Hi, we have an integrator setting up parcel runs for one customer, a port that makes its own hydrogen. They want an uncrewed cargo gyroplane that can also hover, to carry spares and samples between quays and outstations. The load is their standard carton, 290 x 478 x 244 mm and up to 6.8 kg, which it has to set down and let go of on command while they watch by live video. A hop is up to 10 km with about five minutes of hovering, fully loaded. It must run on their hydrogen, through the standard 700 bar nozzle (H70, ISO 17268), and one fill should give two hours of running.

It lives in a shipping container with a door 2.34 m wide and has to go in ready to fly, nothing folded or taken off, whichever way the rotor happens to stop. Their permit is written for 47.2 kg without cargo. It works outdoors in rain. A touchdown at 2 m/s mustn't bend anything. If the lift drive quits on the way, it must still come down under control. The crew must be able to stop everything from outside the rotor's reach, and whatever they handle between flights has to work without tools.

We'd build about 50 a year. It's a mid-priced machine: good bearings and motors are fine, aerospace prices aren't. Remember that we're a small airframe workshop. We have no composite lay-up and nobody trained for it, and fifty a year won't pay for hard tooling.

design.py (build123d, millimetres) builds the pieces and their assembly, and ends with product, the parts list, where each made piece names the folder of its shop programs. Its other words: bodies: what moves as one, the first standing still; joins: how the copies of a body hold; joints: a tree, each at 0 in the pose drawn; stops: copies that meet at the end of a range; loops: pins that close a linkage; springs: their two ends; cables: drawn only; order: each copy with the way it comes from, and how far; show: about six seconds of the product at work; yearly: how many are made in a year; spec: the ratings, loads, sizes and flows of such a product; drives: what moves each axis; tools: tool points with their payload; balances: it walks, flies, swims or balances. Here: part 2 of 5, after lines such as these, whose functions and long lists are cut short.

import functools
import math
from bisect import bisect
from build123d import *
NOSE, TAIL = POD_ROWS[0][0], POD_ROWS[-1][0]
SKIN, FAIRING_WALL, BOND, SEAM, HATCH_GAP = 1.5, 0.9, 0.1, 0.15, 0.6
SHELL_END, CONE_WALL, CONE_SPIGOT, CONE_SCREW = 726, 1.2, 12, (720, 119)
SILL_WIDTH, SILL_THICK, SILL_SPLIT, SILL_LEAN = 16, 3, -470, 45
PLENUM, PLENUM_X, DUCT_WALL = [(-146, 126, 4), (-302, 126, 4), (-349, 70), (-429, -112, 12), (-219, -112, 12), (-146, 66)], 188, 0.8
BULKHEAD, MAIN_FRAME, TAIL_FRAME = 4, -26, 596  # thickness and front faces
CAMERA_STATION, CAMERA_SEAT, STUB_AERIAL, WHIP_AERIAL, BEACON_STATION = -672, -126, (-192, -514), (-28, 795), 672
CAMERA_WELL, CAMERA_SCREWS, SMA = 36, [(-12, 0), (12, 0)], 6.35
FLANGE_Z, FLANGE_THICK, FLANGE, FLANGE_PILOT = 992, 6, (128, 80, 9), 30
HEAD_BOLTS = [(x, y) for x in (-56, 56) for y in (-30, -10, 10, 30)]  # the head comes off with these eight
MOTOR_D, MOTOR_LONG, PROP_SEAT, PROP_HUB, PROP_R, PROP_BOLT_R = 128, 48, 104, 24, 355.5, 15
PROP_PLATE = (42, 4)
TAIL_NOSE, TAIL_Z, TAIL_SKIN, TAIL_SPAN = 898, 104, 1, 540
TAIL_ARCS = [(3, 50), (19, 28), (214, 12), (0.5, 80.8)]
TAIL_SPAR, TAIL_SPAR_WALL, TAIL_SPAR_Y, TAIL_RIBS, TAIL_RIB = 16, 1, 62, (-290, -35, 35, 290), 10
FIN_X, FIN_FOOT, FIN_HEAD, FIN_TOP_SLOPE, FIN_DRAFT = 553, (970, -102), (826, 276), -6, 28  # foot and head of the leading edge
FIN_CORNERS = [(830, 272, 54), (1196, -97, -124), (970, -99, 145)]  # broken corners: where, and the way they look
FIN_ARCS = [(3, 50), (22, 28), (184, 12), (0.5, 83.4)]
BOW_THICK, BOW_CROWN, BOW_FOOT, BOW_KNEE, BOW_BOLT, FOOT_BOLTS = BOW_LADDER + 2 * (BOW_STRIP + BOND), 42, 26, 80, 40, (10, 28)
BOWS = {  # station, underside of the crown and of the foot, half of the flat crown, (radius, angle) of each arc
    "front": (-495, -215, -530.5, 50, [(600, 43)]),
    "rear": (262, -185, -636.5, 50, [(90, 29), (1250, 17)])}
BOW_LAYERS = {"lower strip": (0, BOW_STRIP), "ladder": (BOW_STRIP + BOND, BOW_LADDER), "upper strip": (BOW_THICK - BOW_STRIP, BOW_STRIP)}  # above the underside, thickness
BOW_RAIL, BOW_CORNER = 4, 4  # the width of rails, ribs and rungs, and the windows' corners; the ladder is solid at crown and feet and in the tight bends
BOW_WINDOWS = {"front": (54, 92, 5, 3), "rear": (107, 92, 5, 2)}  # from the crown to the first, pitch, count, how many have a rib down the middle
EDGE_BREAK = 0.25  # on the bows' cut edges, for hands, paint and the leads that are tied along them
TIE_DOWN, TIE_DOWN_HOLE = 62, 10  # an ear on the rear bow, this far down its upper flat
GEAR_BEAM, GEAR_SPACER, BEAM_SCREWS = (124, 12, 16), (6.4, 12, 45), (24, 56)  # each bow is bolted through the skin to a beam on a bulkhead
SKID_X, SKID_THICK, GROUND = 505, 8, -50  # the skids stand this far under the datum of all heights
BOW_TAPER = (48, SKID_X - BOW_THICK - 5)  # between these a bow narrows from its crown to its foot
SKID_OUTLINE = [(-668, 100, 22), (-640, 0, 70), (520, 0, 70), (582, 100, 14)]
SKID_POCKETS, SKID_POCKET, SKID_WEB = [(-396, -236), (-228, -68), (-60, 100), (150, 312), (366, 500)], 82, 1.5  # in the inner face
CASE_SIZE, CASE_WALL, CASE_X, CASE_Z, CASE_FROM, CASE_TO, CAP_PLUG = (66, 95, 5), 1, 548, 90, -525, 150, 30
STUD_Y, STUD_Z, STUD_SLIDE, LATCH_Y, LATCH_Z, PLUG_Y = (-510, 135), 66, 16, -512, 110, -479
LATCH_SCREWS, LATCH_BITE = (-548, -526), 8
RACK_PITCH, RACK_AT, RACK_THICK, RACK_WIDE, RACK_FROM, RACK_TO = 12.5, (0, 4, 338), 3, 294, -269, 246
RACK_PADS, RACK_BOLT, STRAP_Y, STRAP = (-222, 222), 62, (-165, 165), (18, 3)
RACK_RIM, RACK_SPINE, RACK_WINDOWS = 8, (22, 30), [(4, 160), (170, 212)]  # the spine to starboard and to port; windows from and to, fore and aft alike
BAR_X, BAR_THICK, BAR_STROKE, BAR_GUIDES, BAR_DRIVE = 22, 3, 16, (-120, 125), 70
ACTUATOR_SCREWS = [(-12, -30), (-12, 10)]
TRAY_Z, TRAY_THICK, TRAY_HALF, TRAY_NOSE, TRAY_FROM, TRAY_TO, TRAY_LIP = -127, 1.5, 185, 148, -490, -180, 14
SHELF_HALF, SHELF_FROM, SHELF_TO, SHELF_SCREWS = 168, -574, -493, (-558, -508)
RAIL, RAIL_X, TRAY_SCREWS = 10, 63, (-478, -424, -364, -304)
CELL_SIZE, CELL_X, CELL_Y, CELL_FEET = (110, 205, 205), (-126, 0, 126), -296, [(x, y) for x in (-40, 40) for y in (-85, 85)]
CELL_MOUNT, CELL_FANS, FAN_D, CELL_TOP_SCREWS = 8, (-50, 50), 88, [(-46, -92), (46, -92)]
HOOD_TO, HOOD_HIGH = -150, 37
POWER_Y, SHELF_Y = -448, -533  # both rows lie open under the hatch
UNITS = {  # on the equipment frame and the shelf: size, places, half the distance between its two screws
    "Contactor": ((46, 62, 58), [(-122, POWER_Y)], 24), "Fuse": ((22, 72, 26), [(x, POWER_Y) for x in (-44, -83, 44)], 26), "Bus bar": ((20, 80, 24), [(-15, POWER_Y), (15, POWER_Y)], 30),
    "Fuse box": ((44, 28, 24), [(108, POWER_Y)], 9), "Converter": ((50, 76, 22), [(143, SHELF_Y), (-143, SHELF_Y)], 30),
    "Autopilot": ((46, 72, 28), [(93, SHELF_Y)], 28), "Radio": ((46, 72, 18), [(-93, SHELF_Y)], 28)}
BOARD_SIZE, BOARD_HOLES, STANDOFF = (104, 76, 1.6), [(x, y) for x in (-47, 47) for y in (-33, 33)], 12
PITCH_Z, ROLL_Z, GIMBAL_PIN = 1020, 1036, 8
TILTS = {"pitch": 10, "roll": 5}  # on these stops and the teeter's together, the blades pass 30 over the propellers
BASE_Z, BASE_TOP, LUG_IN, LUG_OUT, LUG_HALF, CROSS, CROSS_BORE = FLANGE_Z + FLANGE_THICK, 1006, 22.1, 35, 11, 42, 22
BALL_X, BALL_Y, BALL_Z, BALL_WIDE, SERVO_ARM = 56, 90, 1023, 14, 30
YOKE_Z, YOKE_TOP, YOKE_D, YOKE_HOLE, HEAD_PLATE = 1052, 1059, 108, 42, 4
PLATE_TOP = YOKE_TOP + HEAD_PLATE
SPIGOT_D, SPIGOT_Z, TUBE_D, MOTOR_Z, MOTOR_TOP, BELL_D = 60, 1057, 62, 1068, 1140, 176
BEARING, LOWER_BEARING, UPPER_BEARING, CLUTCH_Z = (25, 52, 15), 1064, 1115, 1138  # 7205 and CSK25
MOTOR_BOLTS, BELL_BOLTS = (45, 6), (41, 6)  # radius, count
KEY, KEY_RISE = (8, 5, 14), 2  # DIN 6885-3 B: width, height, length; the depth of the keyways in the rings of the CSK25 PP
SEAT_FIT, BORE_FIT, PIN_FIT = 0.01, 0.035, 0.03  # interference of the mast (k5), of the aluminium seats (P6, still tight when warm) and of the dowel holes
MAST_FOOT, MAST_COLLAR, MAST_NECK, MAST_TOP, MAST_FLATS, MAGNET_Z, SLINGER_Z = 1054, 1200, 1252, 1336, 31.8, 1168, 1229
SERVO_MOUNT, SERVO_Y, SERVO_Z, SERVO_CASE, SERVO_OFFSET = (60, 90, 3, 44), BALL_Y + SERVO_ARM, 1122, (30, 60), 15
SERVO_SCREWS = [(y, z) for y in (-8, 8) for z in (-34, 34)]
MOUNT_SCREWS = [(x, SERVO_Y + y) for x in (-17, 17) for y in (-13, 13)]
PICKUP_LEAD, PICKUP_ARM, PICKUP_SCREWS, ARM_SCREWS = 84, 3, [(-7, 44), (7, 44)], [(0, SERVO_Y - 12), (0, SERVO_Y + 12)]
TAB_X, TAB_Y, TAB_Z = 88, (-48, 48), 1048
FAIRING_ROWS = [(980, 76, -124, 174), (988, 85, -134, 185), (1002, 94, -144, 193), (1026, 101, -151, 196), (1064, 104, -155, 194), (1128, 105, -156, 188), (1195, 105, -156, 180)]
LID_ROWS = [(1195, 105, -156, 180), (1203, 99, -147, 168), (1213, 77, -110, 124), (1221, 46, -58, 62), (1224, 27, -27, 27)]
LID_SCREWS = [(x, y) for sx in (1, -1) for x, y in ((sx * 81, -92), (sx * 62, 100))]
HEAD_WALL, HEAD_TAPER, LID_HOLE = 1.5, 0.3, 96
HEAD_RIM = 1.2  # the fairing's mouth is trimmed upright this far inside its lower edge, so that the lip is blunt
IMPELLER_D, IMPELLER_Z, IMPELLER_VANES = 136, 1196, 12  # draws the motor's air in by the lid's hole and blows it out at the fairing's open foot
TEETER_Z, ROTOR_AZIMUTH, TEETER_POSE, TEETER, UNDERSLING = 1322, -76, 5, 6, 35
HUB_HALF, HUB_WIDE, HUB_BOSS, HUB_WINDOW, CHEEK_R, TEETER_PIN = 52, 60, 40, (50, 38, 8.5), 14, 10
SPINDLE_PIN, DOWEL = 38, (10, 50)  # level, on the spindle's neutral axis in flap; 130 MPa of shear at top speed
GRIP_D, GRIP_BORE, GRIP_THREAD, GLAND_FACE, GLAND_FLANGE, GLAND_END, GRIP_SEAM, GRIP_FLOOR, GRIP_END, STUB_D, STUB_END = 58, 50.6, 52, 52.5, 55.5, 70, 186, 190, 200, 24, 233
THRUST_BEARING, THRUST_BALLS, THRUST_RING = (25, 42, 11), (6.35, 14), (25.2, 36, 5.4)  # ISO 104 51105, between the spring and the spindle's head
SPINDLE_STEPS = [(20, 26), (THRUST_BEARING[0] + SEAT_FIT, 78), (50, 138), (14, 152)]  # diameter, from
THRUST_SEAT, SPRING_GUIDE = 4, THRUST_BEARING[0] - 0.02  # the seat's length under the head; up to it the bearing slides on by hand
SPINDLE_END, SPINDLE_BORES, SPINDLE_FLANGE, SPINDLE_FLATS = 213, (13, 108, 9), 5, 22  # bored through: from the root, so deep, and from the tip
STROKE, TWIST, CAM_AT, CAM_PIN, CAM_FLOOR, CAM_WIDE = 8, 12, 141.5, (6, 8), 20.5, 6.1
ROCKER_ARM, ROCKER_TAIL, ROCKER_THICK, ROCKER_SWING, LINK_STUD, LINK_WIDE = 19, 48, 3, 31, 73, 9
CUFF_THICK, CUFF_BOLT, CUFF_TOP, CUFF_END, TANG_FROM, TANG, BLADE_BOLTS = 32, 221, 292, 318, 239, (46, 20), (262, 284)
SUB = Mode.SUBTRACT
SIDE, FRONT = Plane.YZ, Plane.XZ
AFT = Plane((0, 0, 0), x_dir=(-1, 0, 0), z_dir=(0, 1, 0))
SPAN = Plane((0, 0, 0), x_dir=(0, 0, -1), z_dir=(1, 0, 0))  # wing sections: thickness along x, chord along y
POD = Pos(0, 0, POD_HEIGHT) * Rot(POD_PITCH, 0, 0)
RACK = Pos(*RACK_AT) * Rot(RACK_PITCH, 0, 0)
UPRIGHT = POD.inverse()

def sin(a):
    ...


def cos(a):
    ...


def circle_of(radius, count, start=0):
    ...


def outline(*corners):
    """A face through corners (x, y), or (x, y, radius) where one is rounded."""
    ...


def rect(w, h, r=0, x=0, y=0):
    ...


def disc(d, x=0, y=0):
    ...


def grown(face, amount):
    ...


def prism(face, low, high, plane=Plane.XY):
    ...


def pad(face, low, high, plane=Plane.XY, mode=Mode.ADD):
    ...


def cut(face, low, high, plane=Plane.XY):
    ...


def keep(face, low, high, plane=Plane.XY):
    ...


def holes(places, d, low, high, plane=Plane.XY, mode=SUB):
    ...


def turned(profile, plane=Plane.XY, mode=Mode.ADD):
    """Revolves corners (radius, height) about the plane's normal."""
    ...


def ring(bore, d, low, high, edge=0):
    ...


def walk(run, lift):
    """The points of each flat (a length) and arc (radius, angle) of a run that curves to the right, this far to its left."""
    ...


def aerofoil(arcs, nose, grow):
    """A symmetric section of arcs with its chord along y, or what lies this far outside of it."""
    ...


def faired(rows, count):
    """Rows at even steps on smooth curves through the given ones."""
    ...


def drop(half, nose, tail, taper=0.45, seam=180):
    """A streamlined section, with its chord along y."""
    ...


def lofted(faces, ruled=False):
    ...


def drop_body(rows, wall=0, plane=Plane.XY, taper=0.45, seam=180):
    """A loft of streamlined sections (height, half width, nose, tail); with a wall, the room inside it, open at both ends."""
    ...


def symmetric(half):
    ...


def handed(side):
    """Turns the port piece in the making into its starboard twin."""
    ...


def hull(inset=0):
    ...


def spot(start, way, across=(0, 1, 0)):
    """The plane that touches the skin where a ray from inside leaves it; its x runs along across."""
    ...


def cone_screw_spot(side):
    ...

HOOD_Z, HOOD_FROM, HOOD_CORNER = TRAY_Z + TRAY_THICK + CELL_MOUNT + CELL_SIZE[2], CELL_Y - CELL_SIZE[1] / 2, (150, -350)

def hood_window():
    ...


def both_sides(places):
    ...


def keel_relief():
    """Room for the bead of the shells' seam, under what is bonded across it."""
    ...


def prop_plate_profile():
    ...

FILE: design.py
def make_propeller_plate():
    with BuildPart() as part:
        turned(prop_plate_profile())
        holes(circle_of(PROP_BOLT_R, 4), 4.5, 0, PROP_PLATE[1])
    return part.part


# ---- Tail

def tail_section(grow=0):
    """The inside of the tailplane's skin, or what lies this far outside of it; y runs aft from the leading edge."""
    return aerofoil(TAIL_ARCS, TAIL_SKIN, grow)


TAIL_PLANE = SPAN.shift_origin((0, TAIL_NOSE, TAIL_Z))


def make_tail_skin():
    """The upper skin; turned over, the lower one."""
    with BuildPart() as part:
        pad(tail_section(TAIL_SKIN), -TAIL_SPAN, TAIL_SPAN, SPAN)
        cut(tail_section(), -TAIL_SPAN, TAIL_SPAN, SPAN)
        split(bisect_by=Plane.XY.offset(SEAM / 2))
    return part.part


def make_tail_spar():
    with BuildPart() as part:
        turned(ring(TAIL_SPAR - 2 * TAIL_SPAR_WALL, TAIL_SPAR, -TAIL_SPAN, TAIL_SPAN))
    return part.part


def tail_plug(low, high, plane):
    return prism(tail_section(-BOND), low, high, plane)


def make_tail_rib():
    with BuildPart() as part:
        add(tail_plug(-TAIL_RIB / 2, TAIL_RIB / 2, Plane.XY))
        holes([(0, TAIL_SPAR_Y)], TAIL_SPAR + 0.3, -TAIL_RIB, TAIL_RIB)
        holes([(0, y) for y in (25, 40, 86, 104, 122)], 11, -TAIL_RIB, TAIL_RIB)
    return part.part


def whip_spot():
    return spot((*WHIP_AERIAL, 100), (0, 0, -1)).origin


def make_tail_cone():
    stretch = lambda low, high: prism(rect(300, high - low, 0, 0, (low + high) / 2), -100, 300)
    with BuildPart() as room:
        add(hull(CONE_WALL) & stretch(SHELL_END + 8, TAIL - 18))
        cut(tail_section(TAIL_SKIN + 2), -100, 100, TAIL_PLANE)
    with BuildPart() as part:
        add(hull() & stretch(SHELL_END + BOND, TAIL + 1))
        add(hull(SKIN + BOND) & stretch(SHELL_END - CONE_SPIGOT, SHELL_END + 2))
        add(room.part, mode=SUB)
        add(hull(SKIN + SILL_THICK) & stretch(SHELL_END - 20, SHELL_END + 10), mode=SUB)
        cut(tail_section(TAIL_SKIN + 0.15), -100, 100, TAIL_PLANE)
        holes([WHIP_AERIAL], 14, whip_spot().Z - 5, whip_spot().Z + 9, mode=Mode.ADD)
        holes([WHIP_AERIAL], SMA + 0.15, whip_spot().Z - 5, whip_spot().Z + 9)
        for plane in map(cone_screw_spot, (1, -1)):
            pad(disc(7), -10, -SKIN - 1, plane)
            cut(disc(2.3), -10, 0, plane)
    return part.part


def fin_body(grow):
    """The room inside a fin's skins, or what lies this far outside of it."""
    foot, head = Vector(0, *FIN_FOOT), Vector(0, *FIN_HEAD)
    with BuildPart() as part:
        extrude(Pos(foot - (head - foot) * 0.05) * aerofoil(FIN_ARCS, TAIL_SKIN, grow), amount=1.1 * (head - foot).length, dir=(head - foot).normalized())
        for side in (1, -1):
            for end, lean in ((foot, 180), (head, FIN_TOP_SLOPE), *((Vector(0, y, z), lean) for y, z, lean in FIN_CORNERS)):
                split(bisect_by=Plane(Pos(end) * Rot(lean, side * FIN_DRAFT, 0)).offset(grow - TAIL_SKIN), keep=Keep.BOTTOM)
    return part.part


def fin_skin(side):
    with BuildPart() as part:
        add(fin_body(TAIL_SKIN))
        add(fin_body(0), mode=SUB)
        split(bisect_by=SIDE.offset(SEAM / 2))
        handed(side)
    return part.part


def make_left_fin_skin():
    return fin_skin(1)


def make_right_fin_skin():
    return fin_skin(-1)


def make_fin_rib():
    """Ties a fin's skins together at the tailplane"""
    with BuildPart() as part:
        add(fin_body(-BOND))
        keep(rect(40, 400, 0, 0, TAIL_NOSE + 100), TAIL_Z - TAIL_RIB, TAIL_Z + TAIL_RIB)
        add([prism(rect(d, 34, 3, 0, TAIL_NOSE + y), 0, 200) for d, y in ((14, 34), (16, 73), (14, 112), (8, 151))], mode=SUB)
    return part.part


def tail_tip(side):
    """A plug that is bonded into the tailplane's end and onto the fin's flank."""
    tip = TAIL_SPAN - FIN_X
    with BuildPart() as part:
        pad(tail_section(TAIL_SKIN), tip + 2 * BOND, 0, TAIL_PLANE)
        add(tail_plug(tip - 16, tip + 0.5, TAIL_PLANE))
        add(fin_body(TAIL_SKIN + BOND), mode=SUB)
        holes([(0, TAIL_SPAR_Y)], TAIL_SPAR + 0.3, tip - 16, 0, TAIL_PLANE)
        holes([(0, y) for y in (38, 88, 108)], 13, tip - 16, tip - 2, TAIL_PLANE)
        handed(side)
    return part.part


def make_port_tail_tip():
    return tail_tip(1)


def make_starboard_tail_tip():
    return tail_tip(-1)


# ---- Landing gear and batteries

def bow_run(which):
    """Half of a bow from its crown: lengths of flat and (radius, angle) of the underside, in turn."""
    _, crown, foot, flat, arcs = BOWS[which]
    run = [flat]
    for arc in arcs + [(BOW_KNEE, 90 - sum(angle for _, angle in arcs))]:
        run += [arc, BOW_THICK + 2]
    run[2] += (SKID_X - BOW_THICK - walk(run, 0)[-1][-1].X) / cos(arcs[0][1])
    run[-1] += crown - foot + walk(run, 0)[-1][-1].Y
    return run


def bow_width(x):
    start, end = BOW_TAPER
    return BOW_CROWN + (BOW_FOOT - BOW_CROWN) * min(max(x - start, 0) / (end - start), 1)


def tie_down():
    """The ear and its hole, with x along the bow."""
    edge = bow_width(walk(bow_run("rear"), 0)[2][0].X + TIE_DOWN) / 2
    return outline((-21, edge - 2), (21, edge - 2), (9, edge + 20, 9), (-9, edge + 20, 9)), disc(TIE_DOWN_HOLE, 0, edge + 8)


def bow_station(which, reach):
    """The point this far from the crown along the middle of a bow's thickness, and the normal there."""
    run = []
    for step in bow_run(which):
        length = math.radians(step[1]) * (step[0] + BOW_THICK / 2) if isinstance(step, tuple) else step
        if reach > 0:
            part = min(reach / length, 1)
            run.append((step[0], step[1] * part) if isinstance(step, tuple) else step * part)
        reach -= length
    at, above = (walk(run, BOW_THICK / 2 + lift)[-1][-1] for lift in (0, 1))
    return at, above - at


def bow_windows(which):
    """The ladder's windows in one leg, each by its two ends: (distance from the crown, one edge, the other edge)."""
    first, pitch, count, ribbed = BOW_WINDOWS[which]
    windows = []
    for k in range(count):
        ends = [(reach, bow_width(bow_station(which, reach)[0].X) / 2 - BOW_RAIL) for reach in (first + k * pitch, first + (k + 1) * pitch - BOW_RAIL)]
        windows += [[(reach, side * BOW_RAIL / 2, side * half) for reach, half in ends] for side in (1, -1)] if k < ribbed else [[(reach, -half, half) for reach, half in ends]]
    return windows


def window_room(which, ends):
    """What one window takes out of the rolled ladder; its ends stand square to the bow."""
    (a, up_a), (b, up_b) = (bow_station(which, reach) for reach, *_ in ends)
    plan = [(a.X + k * (b.X - a.X), ends[0][edge] + k * (ends[1][edge] - ends[0][edge])) for edge, way in ((1, 1), (2, -1)) for k in (-1, 2)[::way]]
    with BuildPart() as room:
        pad(outline(*[tuple(p)[:2] for p in (a - up_a * 20, b - up_b * 20, b + up_b * 20, a + up_a * 20)]), -BOW_CROWN, BOW_CROWN, FRONT)
        keep(outline(*plan), -500, 50)
        fillet([e for e in room.edges() if abs((e % 0).Y) < 0.1 and abs(e.length - 40) < 1], BOW_CORNER)
    return room.part


def is_square(edge, solid):
    """Whether the two faces at this edge stand about square to each other."""
    normals = [face.normal_at(edge @ 0.5) for face in solid.faces() if edge in face.edges()]
    return abs(normals[0].dot(normals[-1])) < 0.1


def bow(which, layer):
    lift, thick = BOW_LAYERS[layer]
    under, over = (walk(bow_run(which), lift + z) for z in (0, thick))
    edges = [Edge.make_three_point_arc(*p) if len(p) == 3 else Edge.make_line(*p) for p in under + over]
    edges += [Edge.make_line(under[k][k], over[k][k]) for k in (0, -1)]
    stations = (0, *BOW_TAPER, SKID_X + 1)
    windows = [window_room(which, ends) for ends in bow_windows(which)] if layer == "ladder" else []
    with BuildPart() as part:
        pad(Face(Wire(edges)), -BOW_CROWN / 2, BOW_CROWN / 2, FRONT)
        keep(outline(*[(x, bow_width(x) / 2) for x in stations], *[(x, -bow_width(x) / 2) for x in stations[::-1]]), -500, 50)
        if (which, layer) == ("rear", "ladder"):
            slope = Plane(Pos(under[2][0].X, 0, under[2][0].Y) * Rot(0, BOWS[which][4][0][1], 0) * Pos(TIE_DOWN, 0, 0))
            for face, mode in zip(tie_down(), (Mode.ADD, SUB)):
                pad(face, 0, thick, slope, mode)
        chamfer([e for e in part.edges() if e.center().X > 1 and is_square(e, part.part)], EDGE_BREAK)
        if windows:
            add(windows, mode=SUB)
        holes([(BOW_BOLT, 0)], 6.6, -1, BOW_THICK + 1)
        holes([(0, under[-1][-1].Y + z) for z in FOOT_BOLTS], 5.5, SKID_X - BOW_THICK - 1, SKID_X + 1, SIDE)
        mirror(about=Plane.YZ)
    return part.part


def make_front_bow():
    return bow("front", "ladder")


def make_front_bow_upper_strip():
    return bow("front", "upper strip")


def make_front_bow_lower_strip():
    return bow("front", "lower strip")


def make_rear_bow():
    return bow("rear", "ladder")


def make_rear_bow_upper_strip():
    return bow("rear", "upper strip")


def make_rear_bow_lower_strip():
    return bow("rear", "lower strip")


def make_gear_beam():
    long, thick, high = GEAR_BEAM
    with BuildPart() as part:
        pad(rect(long, thick), 0, high)
        holes(both_sides([(BOW_BOLT, 0)]), 6, 0, high)  # M6
        holes(both_sides([(x, high / 2) for x in BEAM_SCREWS]), 5, -thick, thick, FRONT)  # M5
    return part.part


def saddle(which):
    """Fairs the bow's two spacers, and steadies them against the belly."""
    y, crown = BOWS[which][:2]
    seat, wide, spacers = crown + BOW_THICK, 2 * BOWS[which][3] - 4, both_sides([(BOW_BOLT, y)])
    with BuildPart() as room:
        add(lofted([Pos(0, y, seat + 2) * rect(wide + 1, BOW_CROWN + 4, 4), Pos(0, y, seat + 56) * rect(166, BOW_CROWN + 16, 12)], True))
        holes(spacers, GEAR_SPACER[1] + 4, seat, seat + 60)
    with BuildPart() as part:
        add(lofted([Pos(0, y, seat - 3) * rect(wide, BOW_CROWN + 7, 5), Pos(0, y, seat + 55) * rect(170, BOW_CROWN + 20, 14)], True))
        add(hull(-BOND), mode=SUB)
        cut(rect(200, BOW_CROWN + 0.4, 0, 0, y), seat - 3, seat)
        add(room.part, mode=SUB)
        holes(spacers, GEAR_SPACER[1] + 0.3, seat, seat + 60)
    return part.part


def make_front_saddle():
    return saddle("front")


def make_rear_saddle():
    return saddle("rear")


def foot_bolts():
    points = [(POD * Pos(0, y, foot + z)).position for y, _, foot, _, _ in BOWS.values() for z in FOOT_BOLTS]
    return [(p.Y, p.Z - GROUND) for p in points]


def skid_pockets():
    return [rect(high - low, SKID_POCKET, 10, (low + high) / 2, SKID_OUTLINE[0][1] / 2) for low, high in SKID_POCKETS]


def skid(side):
    """A plate on edge, lying with its outer face up; the battery hangs in its keyholes."""
    with BuildPart() as part:
        pad(outline(*SKID_OUTLINE), 0, SKID_THICK)
        add([prism(face, 0, SKID_THICK - SKID_WEB) for face in skid_pockets()], mode=SUB)
        for x, y in foot_bolts():
            turned([(0, 0), (2.75, 0), (2.75, SKID_THICK - 2.95), (5.7, SKID_THICK), (0, SKID_THICK)], Plane((x, y, 0)), SUB)
        for y in STUD_Y:
            cut(rect(STUD_SLIDE + 6.2, 6.2, 3.1, y - STUD_SLIDE / 2, STUD_Z), 0, SKID_THICK)
            holes([(y - STUD_SLIDE, STUD_Z)], 11, 0, SKID_THICK)
        holes([(y, SKID_THICK / 2) for y in LATCH_SCREWS], 2.7, -SKID_OUTLINE[0][1], 16 - SKID_OUTLINE[0][1], FRONT)
        handed(side)
    return part.part


def make_port_skid():
    return skid(1)


def make_starboard_skid():
    return skid(-1)


def case_holes():
    """In the wall toward the skid: along, up, diameter."""
    return [(y, STUD_Z - CASE_Z, 5.2) for y in STUD_Y] + [(LATCH_Y, LATCH_Z - CASE_Z, 5.2), (PLUG_Y, LATCH_Z + 4 - CASE_Z, 14)]


def battery_case(side):
    w, h, r = CASE_SIZE
    with BuildPart() as part:
        pad(rect(w, h, r), CASE_FROM, CASE_TO, AFT)
        cut(rect(w - 2 * CASE_WALL, h - 2 * CASE_WALL, r - CASE_WALL), CASE_FROM, CASE_TO, AFT)
        add([prism(disc(d, y, z), -w, 0, SIDE) for y, z, d in case_holes()], mode=SUB)
        handed(side)
    return part.part


def make_port_battery_case():
    return battery_case(1)


def make_starboard_battery_case():
    return battery_case(-1)


def cap_plug(stud, low, high):
    """The part of a cap that is bonded into the case, with a boss on each side for a stud's insert."""
    w, h, r = CASE_SIZE[0] - 2 * CASE_WALL - 0.3, CASE_SIZE[1] - 2 * CASE_WALL - 0.3, CASE_SIZE[2] - CASE_WALL
    pad(rect(w, h, r), low, high, AFT)
    cut(rect(w - 4, h - 4, 2), low - 1, high + 1, AFT)
    for side in (1, -1):
        holes([(stud, STUD_Z - CASE_Z)], 14, *sorted((side * (w / 2 - 12), side * (w / 2 - 1))), SIDE, Mode.ADD)
    holes([(stud, STUD_Z - CASE_Z)], 6, -w, w, SIDE)


def make_battery_nose():
    w, h, r = CASE_SIZE
    rows = [(0, w, h, r), (30, w - 2, h - 7, 7), (58, w - 10, h - 28, 10), (78, w - 24, h - 56, 11), (86, w - 40, h - 76, 8)]
    with BuildPart() as part:
        add(lofted([AFT.offset(CASE_FROM - y) * rect(a, b, c) for y, a, b, c in rows]))
        add(lofted([AFT.offset(CASE_FROM - 0.975 * y) * rect(a - 2.4, b - 2.4, c - 1) for y, a, b, c in rows]), mode=SUB)
        pad(rect(w - 2, h - 2, r), CASE_FROM - 2, CASE_FROM, AFT)
        cut(rect(w - 8, h - 8, 2), CASE_FROM - 2, CASE_FROM, AFT)
        cap_plug(STUD_Y[0], CASE_FROM, CASE_FROM + CAP_PLUG)
        holes([(LATCH_Y, LATCH_Z - CASE_Z)], 6, -w, w, SIDE)
    return part.part


def make_battery_tail():
    w, h, r = CASE_SIZE
    with BuildPart() as part:
        pad(rect(w + 3, h + 3, r), CASE_TO, CASE_TO + 12, AFT)
        fillet(part.faces().sort_by(Axis.Y)[-1].edges(), 3)
        cut(rect(w - 8, h - 8, 2), CASE_TO, CASE_TO + 2, AFT)
        cut(rect(w - 1, h - 1, r - 2), CASE_TO + 2, CASE_TO + 10, AFT)
        cap_plug(STUD_Y[1], CASE_TO - CAP_PLUG, CASE_TO)
    return part.part


# ---- Cargo rack

def rack_tapped():
    return [(BAR_X, y) for y in BAR_GUIDES] + ACTUATOR_SCREWS


def make_rack():
    with BuildPart() as part:
        pad(rect(RACK_WIDE, RACK_TO - RACK_FROM, 8, 0, (RACK_TO + RACK_FROM) / 2), 0, RACK_THICK)
        add([prism(rect(RACK_WIDE - 2 * RACK_RIM, 60, 8, 0, y + math.copysign(40, y)), 0, RACK_THICK) for y in RACK_PADS], mode=SUB)
        for side, spine in zip((-1, 1), RACK_SPINE):
            wide = RACK_WIDE / 2 - RACK_RIM - spine
            add([prism(rect(wide, high - low, 8, side * (spine + wide / 2), k * (low + high) / 2), 0, RACK_THICK) for low, high in RACK_WINDOWS for k in (-1, 1)], mode=SUB)
        add([prism(rect(22, high - low, 8, 0, (low + high) / 2), 0, RACK_THICK) for low, high in ((-140, -56), (100, 140))], mode=SUB)
        add([prism(rect(24, 5, 1.5, 0, y), 0, RACK_THICK) for y in STRAP_Y], mode=SUB)
        cut(rect(5, BAR_STROKE + 5, 2.5, 0, BAR_DRIVE + BAR_STROKE / 2), 0, RACK_THICK)  # clears the tip of the bar's screw
        holes([(x, y) for x in (-RACK_BOLT, RACK_BOLT) for y in RACK_PADS], 4.5, 0, RACK_THICK)
        holes(rack_tapped(), 3, 0, RACK_THICK)  # M3
    return part.part


def rack_pad(y, hollow=False):
    plane = Plane(UPRIGHT * RACK)
    with BuildPart() as part:
        pad(rect(2 * RACK_BOLT + 24, 24, 8, 0, y), RACK_THICK, 80, plane)
        cut(rect(2 * RACK_BOLT - 24, 40, 10, 0, RACK_THICK - 2), y - 20, y + 20, Plane(UPRIGHT * RACK * AFT.location))
        if hollow:
            cut(rect(2 * RACK_BOLT - 16, 19, 6, 0, y), RACK_THICK + 20, 80, plane)
        add(hull(-BOND), mode=SUB)
        add(keel_relief(), mode=SUB)
        holes([(x, y) for x in (-RACK_BOLT, RACK_BOLT)], 5, RACK_THICK, RACK_THICK + 10, plane)
    return part.part


def make_front_rack_pad():
    return rack_pad(RACK_PADS[0])


def make_rear_rack_pad():
    return rack_pad(RACK_PADS[1], True)


def make_latch_bar():
    """Each finger passes through a strap's eye and lies on the rack at both sides of it"""
    with BuildPart() as part:
        pad(rect(14, STRAP_Y[1] - STRAP_Y[0] + 12, 0, BAR_X, 14), 0, BAR_THICK)
        for y in STRAP_Y:
            pad(outline((BAR_X, y + 8), (4, y + 8, 2), (4, y - 10, 3), (-4, y - 10, 3), (-4, y + 20, 3), (BAR_X, y + 20)), 0, BAR_THICK)
        pad(outline((BAR_X, BAR_DRIVE - 6), (-6, BAR_DRIVE - 6, 5), (-6, BAR_DRIVE + 6, 5), (BAR_X, BAR_DRIVE + 6)), 0, BAR_THICK)
        add([prism(rect(4.4, BAR_STROKE + 4.4, 2.2, BAR_X, y - BAR_STROKE / 2), 0, BAR_THICK) for y in BAR_GUIDES], mode=SUB)
        holes([(0, BAR_DRIVE)], 3, 0, BAR_THICK)  # M3
    return part.part


# ---- Equipment frame

RAIL_FROM, RAIL_TO = SHELF_SCREWS[0] - 8, MAIN_FRAME + BULKHEAD + 4
LIP_FROM, LIP_TO = CELL_Y - 108, CELL_Y + 108


def make_rail():
    with BuildPart() as part:
        pad(rect(RAIL, RAIL, 2), RAIL_FROM, RAIL_TO, AFT)
        holes([(0, y) for y in SHELF_SCREWS + TRAY_SCREWS], 5, -RAIL, RAIL)  # M5
    return part.part


def cell_screws():
    return [(c + x, CELL_Y + y) for c in CELL_X for x, y in CELL_FEET]


def unit_screws(row):
    return [(x, y + k * half) for _, places, half in UNITS.values() for x, y in places for k in (-1, 1) if y == row]


def tray_floor():
    inner = TRAY_HALF - 2 * TRAY_THICK
    return symmetric([(TRAY_NOSE, TRAY_FROM, 10), (TRAY_NOSE, LIP_FROM - 12, 6), (inner, LIP_FROM - 3), (inner, TRAY_TO, 8)])


def make_equipment_frame():
    outer, inner, t = TRAY_HALF + TRAY_THICK, TRAY_HALF, TRAY_THICK
    lip = [(inner - 2 * t, 0), (outer, 0, 2 * t), (outer, TRAY_LIP), (inner, TRAY_LIP), (inner, t, t), (inner - 2 * t, t)]
    with BuildPart() as part:
        pad(tray_floor(), 0, t)
        add([prism(outline(*[(s * c[0], *c[1:]) for c in lip]), LIP_FROM, LIP_TO, AFT) for s in (1, -1)])
        add([prism(rect(96, 150, 10, x, CELL_Y), 0, t) for x in CELL_X], mode=SUB)  # cooling air
        holes([(x, y) for x in (-RAIL_X, RAIL_X) for y in TRAY_SCREWS], 5.5, 0, t)
        holes(cell_screws() + unit_screws(POWER_Y), 4.5, 0, t)
    return part.part


def shelf_floor(front):
    return symmetric([(SHELF_HALF, front), (SHELF_HALF, SHELF_TO, 4)])


def make_avionics_shelf():
    """Goes in after the equipment frame, and stiffens itself by a lip."""
    t = TRAY_THICK
    lip = [(SHELF_FROM + 2 * t, 0), (SHELF_FROM - t, 0, 2 * t), (SHELF_FROM - t, TRAY_LIP), (SHELF_FROM, TRAY_LIP), (SHELF_FROM, t, t), (SHELF_FROM + 2 * t, t)]
    with BuildPart() as part:
        pad(shelf_floor(SHELF_FROM + 2 * t), 0, t)
        pad(outline(*lip), -SHELF_HALF, SHELF_HALF, SIDE)
        add([prism(rect(w, 44, 6, x, SHELF_Y), 0, t) for w, x in [(80, 0)] + [(34, x) for _, places, _ in UNITS.values() for x, y in places if y == SHELF_Y]], mode=SUB)
        holes(both_sides([(RAIL_X, y) for y in SHELF_SCREWS]), 5.5, 0, t)
        holes(unit_screws(SHELF_Y), 4.5, 0, t)
        holes([(x, SHELF_Y + y) for x, y in BOARD_HOLES], 3.4, 0, t)
    return part.part


def hood_screws():
    return both_sides([(CELL_X[-1] + CELL_TOP_SCREWS[-1][0], CELL_Y + CELL_TOP_SCREWS[-1][1])])


def make_hood():
    """Lies on the fuel cells and leads their warm air, with the gas that they purge, to the two plenums."""
    half, (corner_x, corner_y) = PLENUM_X - 0.5, HOOD_CORNER
    plan = symmetric([(corner_x, HOOD_FROM), (half, corner_y), (half, HOOD_TO)])
    with BuildPart() as part:
        pad(symmetric([(half - 6, HOOD_FROM, 6), (half - 6, corner_y)]), HOOD_Z, HOOD_Z + 2)
        pad(plan, HOOD_Z, HOOD_Z + HOOD_HIGH)
        cut(grown(plan, -DUCT_WALL), HOOD_Z + DUCT_WALL, HOOD_Z + HOOD_HIGH - DUCT_WALL)
        cut(hood_window(), -PLENUM_X, PLENUM_X, SIDE)
        holes([(x, CELL_Y + y) for x in CELL_X for y in CELL_FANS], FAN_D, HOOD_Z, HOOD_Z + DUCT_WALL)
        holes(hood_screws(), 4.5, HOOD_Z, HOOD_Z + 2)
    return part.part


def make_power_board():
    with BuildPart() as part:
        pad(rect(*BOARD_SIZE[:2], 3), 0, BOARD_SIZE[2])
        holes(BOARD_HOLES, 3.2, 0, BOARD_SIZE[2])
    return part.part


# ---- Head: z is the height above the datum, which lies 50 over the floor, with the mast upright

def base_plan():
    (w, long, r), end = FLANGE, BALL_X - BALL_WIDE / 2
    return symmetric([(w / 2, -long / 2, r), (w / 2, long / 2, r), (20, long / 2, 10), (20, BALL_Y - 22, 10), (end, BALL_Y - 8, 3), (end, BALL_Y + 8, 3)])


def base_lugs():
    return [rect(LUG_OUT - LUG_IN, 2 * LUG_HALF, 2, side * (LUG_IN + LUG_OUT) / 2) for side in (1, -1)]


def base_posts():
    return [rect(21, 16, 3, side * (BALL_X - BALL_WIDE / 2 - 10.5), BALL_Y) for side in (1, -1)]


def base_windows():
    return [rect(22, 16, 7, x, y) for x, y in both_sides([(34, -26), (34, 26)])] + [disc(20, 0, 54)]


def make_head_base():
    """Two lugs carry the pitch pin; the pushrods bear on two posts behind them."""
    with BuildPart() as part:
        pad(base_plan(), BASE_Z, BASE_TOP)
        holes([(0, 0)], FLANGE_PILOT, BASE_Z - 3, BASE_Z, mode=Mode.ADD)
        add([prism(face, BASE_TOP, PITCH_Z + 10) for face in base_lugs() + base_posts()])
        holes([(0, 0)], 20, BASE_Z - 3, BASE_TOP)
        add([prism(face, BASE_Z, BASE_TOP) for face in base_windows()], mode=SUB)
        holes(HEAD_BOLTS, 6, BASE_Z, BASE_TOP)  # M6
        holes([(0, PITCH_Z)], GIMBAL_PIN, -LUG_OUT, LUG_OUT, SIDE)
        for plane in (SIDE, SIDE.reverse()):
            end, y = BALL_X - BALL_WIDE / 2, plane.to_local_coords(Vector(0, BALL_Y, BALL_Z))
            holes([(y.X, y.Y)], 5, end - 13, end, plane)  # M5
            holes([(y.X, y.Y)], 4.2, end - 17, end, plane)
    return part.part


def cross_end(room, tilt):
    """How far the cross reaches past a pin, for its edge to meet a face this far from that pin at full tilt."""
    return round((room - CROSS / 2 * sin(tilt)) / cos(tilt), 1)


CROSS_LOW, CROSS_HIGH = PITCH_Z - cross_end(PITCH_Z - BASE_TOP, TILTS["pitch"]), ROLL_Z + cross_end(YOKE_Z - ROLL_Z, TILTS["roll"])


def make_gimbal_cross():
    """Its lower edges are the pitch stops, its upper ones the roll stops."""
    with BuildPart() as part:
        pad(rect(CROSS, CROSS, 5), CROSS_LOW, CROSS_HIGH)
        holes([(0, 0)], CROSS_BORE, CROSS_LOW, CROSS_HIGH)
        holes([(0, PITCH_Z)], GIMBAL_PIN + 2, -CROSS, CROSS, SIDE)
        holes([(0, ROLL_Z)], GIMBAL_PIN + 2, -CROSS, CROSS, FRONT)
    return part.part


def yoke_lugs():
    return [rect(2 * LUG_HALF, LUG_OUT - LUG_IN, 2, 0, side * (LUG_IN + LUG_OUT) / 2) for side in (1, -1)]


def make_head_yoke():
    with BuildPart() as part:
        pad(disc(YOKE_D), YOKE_Z, YOKE_TOP)
        add([prism(face, ROLL_Z - 10, YOKE_Z) for face in yoke_lugs()])
        holes([(0, 0)], YOKE_HOLE, YOKE_Z, YOKE_TOP)
        holes([(0, 0)], SPIGOT_D + 0.1, SPIGOT_Z - 0.2, YOKE_TOP)
        holes(circle_of(*MOTOR_BOLTS), 6.6, YOKE_Z, YOKE_TOP)
        holes([(0, ROLL_Z)], GIMBAL_PIN, -LUG_OUT, LUG_OUT, FRONT)
    return part.part


TAB_WIDE, TAB_LOW = 16, TAB_Z - 7

def head_plate_plan(reach):
    """Four arms carry the fairing, and the tail the servos."""
    front, rear, half, tail = *TAB_Y, TAB_WIDE / 2, SERVO_Y + SERVO_MOUNT[3] / 2
    return symmetric([(reach, front - half), (reach, front + half), (56, front + half, 8), (56, rear - half, 8), (reach, rear - half), (reach, rear + half), (40, rear + half, 10), (27, tail, 5)])


def make_head_plate():
    t = HEAD_PLATE
    tab = [(TAB_X - 2 * t, YOKE_TOP), (TAB_X - t, YOKE_TOP, t), (TAB_X - t, TAB_LOW), (TAB_X, TAB_LOW), (TAB_X, PLATE_TOP, 2 * t), (TAB_X - 2 * t, PLATE_TOP)]
    with BuildPart() as part:
        pad(head_plate_plan(TAB_X - 2 * t), YOKE_TOP, PLATE_TOP)
        add([prism(outline(*[(s * c[0], *c[1:]) for c in tab]), y - TAB_WIDE / 2, y + TAB_WIDE / 2, AFT) for s in (1, -1) for y in TAB_Y])
        holes([(0, 0)], SPIGOT_D + 0.4, YOKE_TOP, PLATE_TOP)
        holes(circle_of(*MOTOR_BOLTS), 6.6, YOKE_TOP, PLATE_TOP)
        holes(MOUNT_SCREWS, 4.5, YOKE_TOP, PLATE_TOP)
        holes([(0, PICKUP_LEAD)], 14, YOKE_TOP, PLATE_TOP)
        holes([(y, TAB_Z) for y in TAB_Y], 3, -TAB_X, TAB_X, SIDE)  # M3
    return part.part


HOUSING_TOP, SEAT_SHOULDER = UPPER_BEARING + BEARING[2], 23
HOUSING_RECESS = (56, LOWER_BEARING + BEARING[2] + 4, UPPER_BEARING - 4)  # between the two shoulders: diameter, from, to


def housing_profile():
    seat, low, high = (BEARING[1] - BORE_FIT) / 2, LOWER_BEARING + BEARING[2], UPPER_BEARING
    d, start, end = HOUSING_RECESS
    return [(seat + 0.5, SPIGOT_Z), (SPIGOT_D / 2 - 0.5, SPIGOT_Z), (SPIGOT_D / 2, SPIGOT_Z + 0.5), (SPIGOT_D / 2, PLATE_TOP), (YOKE_D / 2, PLATE_TOP), (YOKE_D / 2, MOTOR_Z),
            (TUBE_D / 2, MOTOR_Z), (TUBE_D / 2, HOUSING_TOP - 1), (TUBE_D / 2 - 1, HOUSING_TOP), (seat + 0.5, HOUSING_TOP), (seat, HOUSING_TOP - 0.5), (seat, high),
            (SEAT_SHOULDER, high), (SEAT_SHOULDER, end), (d / 2, end), (d / 2, start), (SEAT_SHOULDER, start), (SEAT_SHOULDER, low), (seat, low), (seat, SPIGOT_Z + 0.5)]


def make_bearing_housing():
    with BuildPart() as part:
        turned(housing_profile())
        holes(circle_of(*MOTOR_BOLTS), 6.6, PLATE_TOP, MOTOR_Z)
    return part.part


def sleeve_profile():
    return ring(BEARING[0] + 0.2, 31, 0, UPPER_BEARING - LOWER_BEARING - BEARING[2], 0.3)


def make_bearing_sleeve():
    """Faced to suit the housing's shoulders, which sets the bearings' preload."""
    with BuildPart() as part:
        turned(sleeve_profile())
    return part.part


def spacer_profile():
    return ring(BEARING[0] + 0.2, 31, 0, CLUTCH_Z - HOUSING_TOP, 0.3)


def make_clutch_spacer():
    with BuildPart() as part:
        turned(spacer_profile())
    return part.part


CLUTCH_TOP, HUB_FLANGE_TOP, BELL_PILOT = CLUTCH_Z + BEARING[2], MOTOR_TOP + 5, 66
KEY_Z, MAST_KEYWAY, HUB_KEYWAY = CLUTCH_Z + BEARING[2] / 2, BEARING[0] / 2 + KEY_RISE - KEY[1] - 0.1, BEARING[1] / 2 - KEY_RISE + KEY[1] + 0.1  # the floors' radii


def clutch_hub_profile():
    seat, low = (BEARING[1] - BORE_FIT) / 2, CLUTCH_Z - 1
    return [(seat + 0.5, low), (BELL_PILOT / 2 - 0.5, low), (BELL_PILOT / 2, low + 0.5), (BELL_PILOT / 2, MOTOR_TOP), (48, MOTOR_TOP), (48, HUB_FLANGE_TOP), (33, HUB_FLANGE_TOP),
            (33, CLUTCH_TOP + 2), (32, CLUTCH_TOP + 3), (SEAT_SHOULDER, CLUTCH_TOP + 3), (SEAT_SHOULDER, CLUTCH_TOP), (seat, CLUTCH_TOP), (seat, low + 0.5)]


def make_clutch_hub():
    with BuildPart() as part:
        turned(clutch_hub_profile())
        holes(circle_of(*BELL_BOLTS), 5.5, MOTOR_TOP, HUB_FLANGE_TOP)
        cut(rect(HUB_KEYWAY, KEY[0], 0, HUB_KEYWAY / 2), CLUTCH_Z - 1, CLUTCH_TOP + 3)
    return part.part


MAST_BORE, MAST_TOP_BORE, MAST_STEP, FLAT_FROM = 14, 24, 1160, TEETER_Z - 13
MAST_FOOT_BORE, MAST_RECESS = (18, 1128), (32, 1204, 1304)  # diameter and heights; the wall stays thick at the keyway and the teeter bushes


def mast_profile():
    r, bore, top, cone = (BEARING[0] + SEAT_FIT) / 2, MAST_BORE / 2, MAST_TOP_BORE / 2, sin(20) / cos(20)
    (foot, floor), (recess, low, high) = [(d / 2, *heights) for d, *heights in (MAST_FOOT_BORE, MAST_RECESS)]
    return [(foot, MAST_FOOT), (r - 1, MAST_FOOT), (r, MAST_FOOT + 1), (r, CLUTCH_TOP), (16, CLUTCH_TOP), (16, MAST_COLLAR - 2), (18, MAST_COLLAR), (18, MAST_TOP - 3), (15, MAST_TOP),
            (top, MAST_TOP), (top, high), (recess, high), (recess, low), (top, low), (top, MAST_STEP), (bore, MAST_STEP - (top - bore) * cone), (bore, floor + (foot - bore) * cone), (foot, floor)]


def key_slot():
    return rect(KEY[0], KEY[2] + KEY[0], KEY[0] / 2, 0, KEY_Z)


def make_mast():
    """M25 x 1.5 at its foot. x runs along the blades."""
    with BuildPart() as part:
        turned(mast_profile())
        add([prism(rect(40, 10, 0, 0, side * (MAST_FLATS / 2 + 5)), FLAT_FROM, MAST_TOP) for side in (1, -1)], mode=SUB)
        holes([(0, TEETER_Z)], TEETER_PIN + 2, -20, 20, FRONT)
        cut(key_slot(), MAST_KEYWAY, 20, FRONT)
        holes([(0, MAGNET_Z)], 6.1, 12.9, 20, FRONT)
    return part.part


def make_impeller():
    r, low = IMPELLER_D / 2, IMPELLER_Z
    vane = outline((30, low + 1), (r, low + 1), (r, low + 14), (LID_HOLE / 2 - 2, low + 20), (30, low + 12))
    with BuildPart() as part:
        turned([(18.1, low), (r, low), (r, low + 1.5), (21, low + 1.5, 6), (21, low + 20), (18.1, low + 20)])
        add([Rot(0, 0, 360 * k / IMPELLER_VANES) * prism(vane, -0.75, 0.75, FRONT) for k in range(IMPELLER_VANES)])
    return part.part


SLINGER_SCREW = 12


def slinger_profile():
    return [(18.05, 0), (39, 0), (39, 1.5), (22, 3), (22, MAST_NECK - SLINGER_Z - 3), (19, MAST_NECK - SLINGER_Z), (18.05, MAST_NECK - SLINGER_Z)]


def make_slinger():
    with BuildPart() as part:
        turned(slinger_profile())
        holes([(0, SLINGER_SCREW)], 3, 0, 22, SIDE)  # M3
    return part.part


SERVO_MIDDLE, SERVO_MOUNT_TOP = SERVO_Z - SERVO_OFFSET, PLATE_TOP + SERVO_MOUNT[1]


def servo_window():
    return rect(SERVO_CASE[0] + 1, SERVO_CASE[1] + 1, 3.2, SERVO_Y, SERVO_MIDDLE)


def make_servo_mount():
    """A length of box tube, with a servo in each side."""
    w, h, wall, long = SERVO_MOUNT
    with BuildPart() as part:
        pad(rect(w, h, 0, 0, PLATE_TOP + h / 2), SERVO_Y - long / 2, SERVO_Y + long / 2, AFT)
        cut(rect(w - 2 * wall, h - 2 * wall, 0, 0, PLATE_TOP + h / 2), 0, 200, AFT)
        cut(servo_window(), -w, w, SIDE)
        holes([(SERVO_Y + y, SERVO_MIDDLE + z) for y, z in SERVO_SCREWS], 3, -w, w, SIDE)  # M3
        holes(MOUNT_SCREWS, 4.5, PLATE_TOP, PLATE_TOP + wall)
        holes(ARM_SCREWS, 3, SERVO_MOUNT_TOP - wall, SERVO_MOUNT_TOP)  # M3
    return part.part


def make_pickup_arm():
    with BuildPart() as part:
        pad(outline((-13, 38, 4), (13, 38, 4), (9, SERVO_Y + 19, 4), (-9, SERVO_Y + 19, 4)), 0, PICKUP_ARM)
        holes(ARM_SCREWS, 3.4, 0, PICKUP_ARM)
        holes(PICKUP_SCREWS, 3, 0, PICKUP_ARM)  # M3
    return part.part


def head_fairing(side):
    (low, half, nose, tail), top = FAIRING_ROWS[0], FAIRING_ROWS[-1][0]
    with BuildPart() as bosses:
        holes([(y, TAB_Z) for y in TAB_Y], 13, TAB_X, 120, SIDE, Mode.ADD)
        for x, y in LID_SCREWS[:2]:
            pad(rect(24, 9, 4, x + 7.5, y), top - 12, top)
        add(drop_body(FAIRING_ROWS, HEAD_WALL / 2, taper=HEAD_TAPER, seam=-90), mode=Mode.INTERSECT)
    with BuildPart() as part:
        add(drop_body(FAIRING_ROWS, 0, taper=HEAD_TAPER, seam=-90))
        add(drop_body(FAIRING_ROWS, HEAD_WALL, taper=HEAD_TAPER, seam=-90), mode=SUB)
        cut(drop(half - HEAD_RIM, nose + HEAD_RIM, tail - HEAD_RIM - 2 * HEAD_WALL, HEAD_TAPER, -90), low - 1, low + 10)
        keep(rect(200, 600, 0, 100 + BOND, 0), 900, 1300)
        add(bosses.part)
        holes([(y, TAB_Z) for y in TAB_Y], 3.4, TAB_X, 120, SIDE)
        holes([(y, TAB_Z) for y in TAB_Y], 6.4, TAB_X + 4, 120, SIDE)
        holes(LID_SCREWS[:2], 2.3, top - 10, top)
        handed(side)
    return part.part


def make_port_head_fairing():
    return head_fairing(1)


def make_starboard_head_fairing():
    return head_fairing(-1)


LID_SEAT = LID_ROWS[0][0] + 2.5


def make_head_lid():
    def dome(wall):
        rows = faired(LID_ROWS, 8)
        return lofted([Pos(0, 0, z - wall) * drop(half - wall / 2, nose + wall / 2, tail - wall / 2, HEAD_TAPER * (1 - k / 8)) for k, (z, half, nose, tail) in enumerate(rows)])
    low = LID_ROWS[0][0]
    with BuildPart() as room:
        add(dome(HEAD_WALL))
        holes(LID_SCREWS, 11, low - 5, low + 30)
    with BuildPart() as part:
        add(dome(0))
        add(room.part, mode=SUB)
        holes([(0, 0)], LID_HOLE, low, low + 40)
        holes(LID_SCREWS, 3.2, low, low + 30)
        holes(LID_SCREWS, 6.4, LID_SEAT, low + 30)
    return part.part


# ---- Rotor

HUB_LOW, HUB_HIGH = -UNDERSLING - GRIP_D / 2, -UNDERSLING + GRIP_D / 2
GRIP_AXIS = Plane((0, 0, -UNDERSLING), x_dir=(0, 1, 0), z_dir=(1, 0, 0))


def hub_side():
    return outline((-HUB_HALF, HUB_LOW), (HUB_HALF, HUB_LOW), (HUB_HALF, HUB_HIGH), (HUB_BOSS - 3, HUB_HIGH, 8.5), (0, 27, CHEEK_R + 2), (3 - HUB_BOSS, HUB_HIGH, 8.5), (-HUB_HALF, HUB_HIGH))


def make_hub():
    """Hangs under the teeter pin; the ends of its window meet the mast at full teeter."""
    half = HUB_WIDE / 2
    with BuildPart() as part:
        pad(hub_side(), -half, half, FRONT)
        keep(outline((-half, 40), (-half, HUB_LOW, 8), (half, HUB_LOW, 8), (half, 40)), -HUB_HALF, HUB_HALF, SIDE)
        for low, high in ((HUB_BOSS, HUB_HALF), (-HUB_HALF, -HUB_BOSS)):
            turned(ring(GRIP_D - 1, 2 * GRIP_D, low, high), GRIP_AXIS, SUB)
        cut(rect(2 * HUB_HALF, HUB_WINDOW[1]), HUB_HIGH, 40)
        cut(rect(*HUB_WINDOW), HUB_LOW, HUB_HIGH)
        holes([(0, 0)], TEETER_PIN, -half, half, FRONT)
        holes([(0, 0)], SPINDLE_STEPS[0][0], -HUB_HALF, HUB_HALF, GRIP_AXIS)
        holes(both_sides([(SPINDLE_PIN, -UNDERSLING)]), DOWEL[0] - PIN_FIT, -half, half, FRONT)
        holes([(0, -UNDERSLING)], 4, -half, half, FRONT)  # M4
    return part.part


# The grip's turned pieces have z along the blade, x toward its leading edge and y up.
CAM_LEAD = math.degrees(math.atan(math.radians(TWIST) * (GRIP_D / 2 - CAM_PIN[1] + CAM_PIN[0] / 2) / STROKE))
CAM_MIDDLE = CAM_AT + STROKE / 2
(HEAD_D, HEAD_FROM), HEAD_TO = SPINDLE_STEPS[2], SPINDLE_STEPS[3][1]


def spindle_profile():
    """The journals run into their shoulders by bevels."""
    (root, start), (guide, stop), _, (journal, _) = [(d / 2, z) for d, z in SPINDLE_STEPS]
    wide, floor, bore = SPINDLE_BORES[0] / 2, start + SPINDLE_BORES[1], SPINDLE_BORES[2] / 2
    return [(bore, floor + (wide - bore) * sin(20) / cos(20)), (wide, floor), (wide, start), (root - 1, start), (root, start + 1), (root, stop - 0.8), (root + 0.8, stop), (guide - 0.3, stop), (guide, stop + 0.3),
            (guide, HEAD_FROM - 0.3), (guide + 0.3, HEAD_FROM), (HEAD_D / 2, HEAD_FROM), (HEAD_D / 2, HEAD_TO), (journal + 2, HEAD_TO), (journal, HEAD_TO + 4), (journal, SPINDLE_END - 0.5),
            (journal - 0.5, SPINDLE_END), (bore, SPINDLE_END)]


def cam_plane(side):
    """Looks down into one of the two grooves; its x runs along the groove."""
    up = Vector(-sin(TWIST / 2), cos(TWIST / 2), 0) * side
    return Plane((0, 0, CAM_MIDDLE), x_dir=Vector(0, 0, cos(CAM_LEAD)) + Vector(0, 0, 1).cross(up) * sin(CAM_LEAD), z_dir=up)


def make_spindle():
    """Fixed in the hub. Two slanted grooves in its head twist the grip as it slides out"""
    with BuildPart() as part:
        turned(spindle_profile())
        turned(ring(SPRING_GUIDE, HEAD_D, SPINDLE_STEPS[1][1], HEAD_FROM - THRUST_SEAT), mode=SUB)
        add([Rot(0, 0, TWIST / 2) * prism(rect(20, HEAD_D, 0, side * (SPINDLE_FLATS / 2 + 10)), HEAD_FROM + SPINDLE_FLANGE, HEAD_TO) for side in (1, -1)], mode=SUB)
        for groove in map(cam_plane, (1, -1)):
            cut(rect(CAM_WIDE, 10, 0.5, 0, CAM_FLOOR + 5), -15, 15, Plane(groove.origin, groove.y_dir, groove.x_dir))
        holes([(0, SPINDLE_PIN)], DOWEL[0] + 0.05, -20, 20, SIDE)
    return part.part


def thrust_ring_profile(stock=0):
    bore, d, thick = THRUST_RING
    return ring(bore, d, -stock, thick + stock, 0.2 + stock)


def make_thrust_ring():
    """Carries the last disc's inner edge out to the thrust bearing's balls, and turns with the spring. Hardened, both faces ground"""
    with BuildPart() as part:
        turned(thrust_ring_profile())
    return part.part


BUSH_SEAT, GRIP_BUSH = 16, 15


def barrel_profile():
    r, stub = GRIP_D / 2, STUB_D / 2 - 0.02
    return [(GRIP_THREAD / 2, GLAND_FLANGE), (r - 0.5, GLAND_FLANGE), (r, GLAND_FLANGE + 0.5), (r, GRIP_FLOOR), (r - 4, GRIP_END), (stub + 1, GRIP_END), (stub, GRIP_END + 1), (stub, STUB_END - 1),
            (STUB_D / 2 - 1, STUB_END), (0, STUB_END), (0, SPINDLE_END), (BUSH_SEAT / 2, SPINDLE_END), (BUSH_SEAT / 2, GRIP_FLOOR), (GRIP_BORE / 2, GRIP_FLOOR),
            (GRIP_BORE / 2, GLAND_END), (GRIP_THREAD / 2, GLAND_END)]


def make_grip_barrel():
    """M52 x 1.5 in its mouth. Shut, it rests on the spindle's tip, so that an arm closed on the bench goes into the hub without load."""
    with BuildPart() as part:
        turned(barrel_profile())
        turned(ring(GRIP_D - 0.8, GRIP_D + 2, GRIP_SEAM - 1, GRIP_SEAM), mode=SUB)
        holes([(0, CAM_AT)], CAM_PIN[0] - PIN_FIT, -GRIP_D, GRIP_D, FRONT)
        holes([(0, CUFF_BOLT)], 8, -GRIP_D, GRIP_D, SIDE)
        holes([(0, LINK_STUD)], 3, -GRIP_D, GRIP_D, SIDE)  # M3; one barrel uses the hole at its leading edge, the other that at its trailing edge
    return part.part


GLAND_BORE, GLAND_LIP, GLAND_RELIEF = 23, GLAND_END - 1.5, GLAND_FLANGE + 3
SPANNER_HOLES = [(-19, 0), (19, 0)]


def gland_profile():
    r, core, bore = GRIP_THREAD / 2, GRIP_THREAD / 2 - 1.2, GLAND_BORE / 2
    return [(bore + 0.5, GLAND_FACE), (GRIP_D / 2 - 0.5, GLAND_FACE), (GRIP_D / 2, GLAND_FACE + 0.5), (GRIP_D / 2, GLAND_FLANGE), (core, GLAND_FLANGE), (core, GLAND_RELIEF), (r, GLAND_RELIEF),
            (r, GLAND_END - 1.2), (core, GLAND_END), (bore - 0.5, GLAND_END), (bore - 0.5, GLAND_LIP), (bore, GLAND_LIP), (bore, GLAND_FACE + 0.5)]


def make_grip_gland():
    """Closes the barrel, holds its inner bush and takes the spring; open, it meets the spindle's shoulder."""
    with BuildPart() as part:
        turned(gland_profile())
        holes(SPANNER_HOLES, 5, GLAND_FACE, GLAND_FACE + 6)
    return part.part


CUFF_D, CUFF_SPOT = 54, 24.5


def cuff_profile():
    return [(STUB_D / 2 + 1.2, GRIP_END), (CUFF_D / 2 - 1, GRIP_END), (CUFF_D / 2, GRIP_END + 1), (CUFF_D / 2, CUFF_END), (0, CUFF_END), (0, STUB_END + 1), (STUB_D / 2, STUB_END + 1), (STUB_D / 2, GRIP_END + 1.2)]


def tang_pocket():
    return rect(TANG[0] + 0.2, TANG[1] + 0.2, TANG[1] / 2 + 0.1)


def make_blade_cuff():
    """A round bar with two flats, a socket for the barrel's stub and a pocket for the blade's tang."""
    half = CUFF_THICK / 2
    with BuildPart() as part:
        turned(cuff_profile())
        keep(outline((-half, GRIP_END), (half, GRIP_END), (half, CUFF_TOP), (-half, CUFF_END)), -GRIP_D, GRIP_D, SIDE)
        cut(tang_pocket(), TANG_FROM, CUFF_END)
        holes([(0, CUFF_BOLT)], 8, -GRIP_D, GRIP_D, SIDE)
        for low, high in ((CUFF_SPOT, GRIP_D), (-GRIP_D, -CUFF_SPOT)):
            holes([(0, CUFF_BOLT)], 20, low, high, SIDE)
        holes([(0, r) for r in BLADE_BOLTS], 6.1, 0, half, AFT)
        holes([(0, r) for r in BLADE_BOLTS], 6, -half, 0, AFT)  # M6
    return part.part
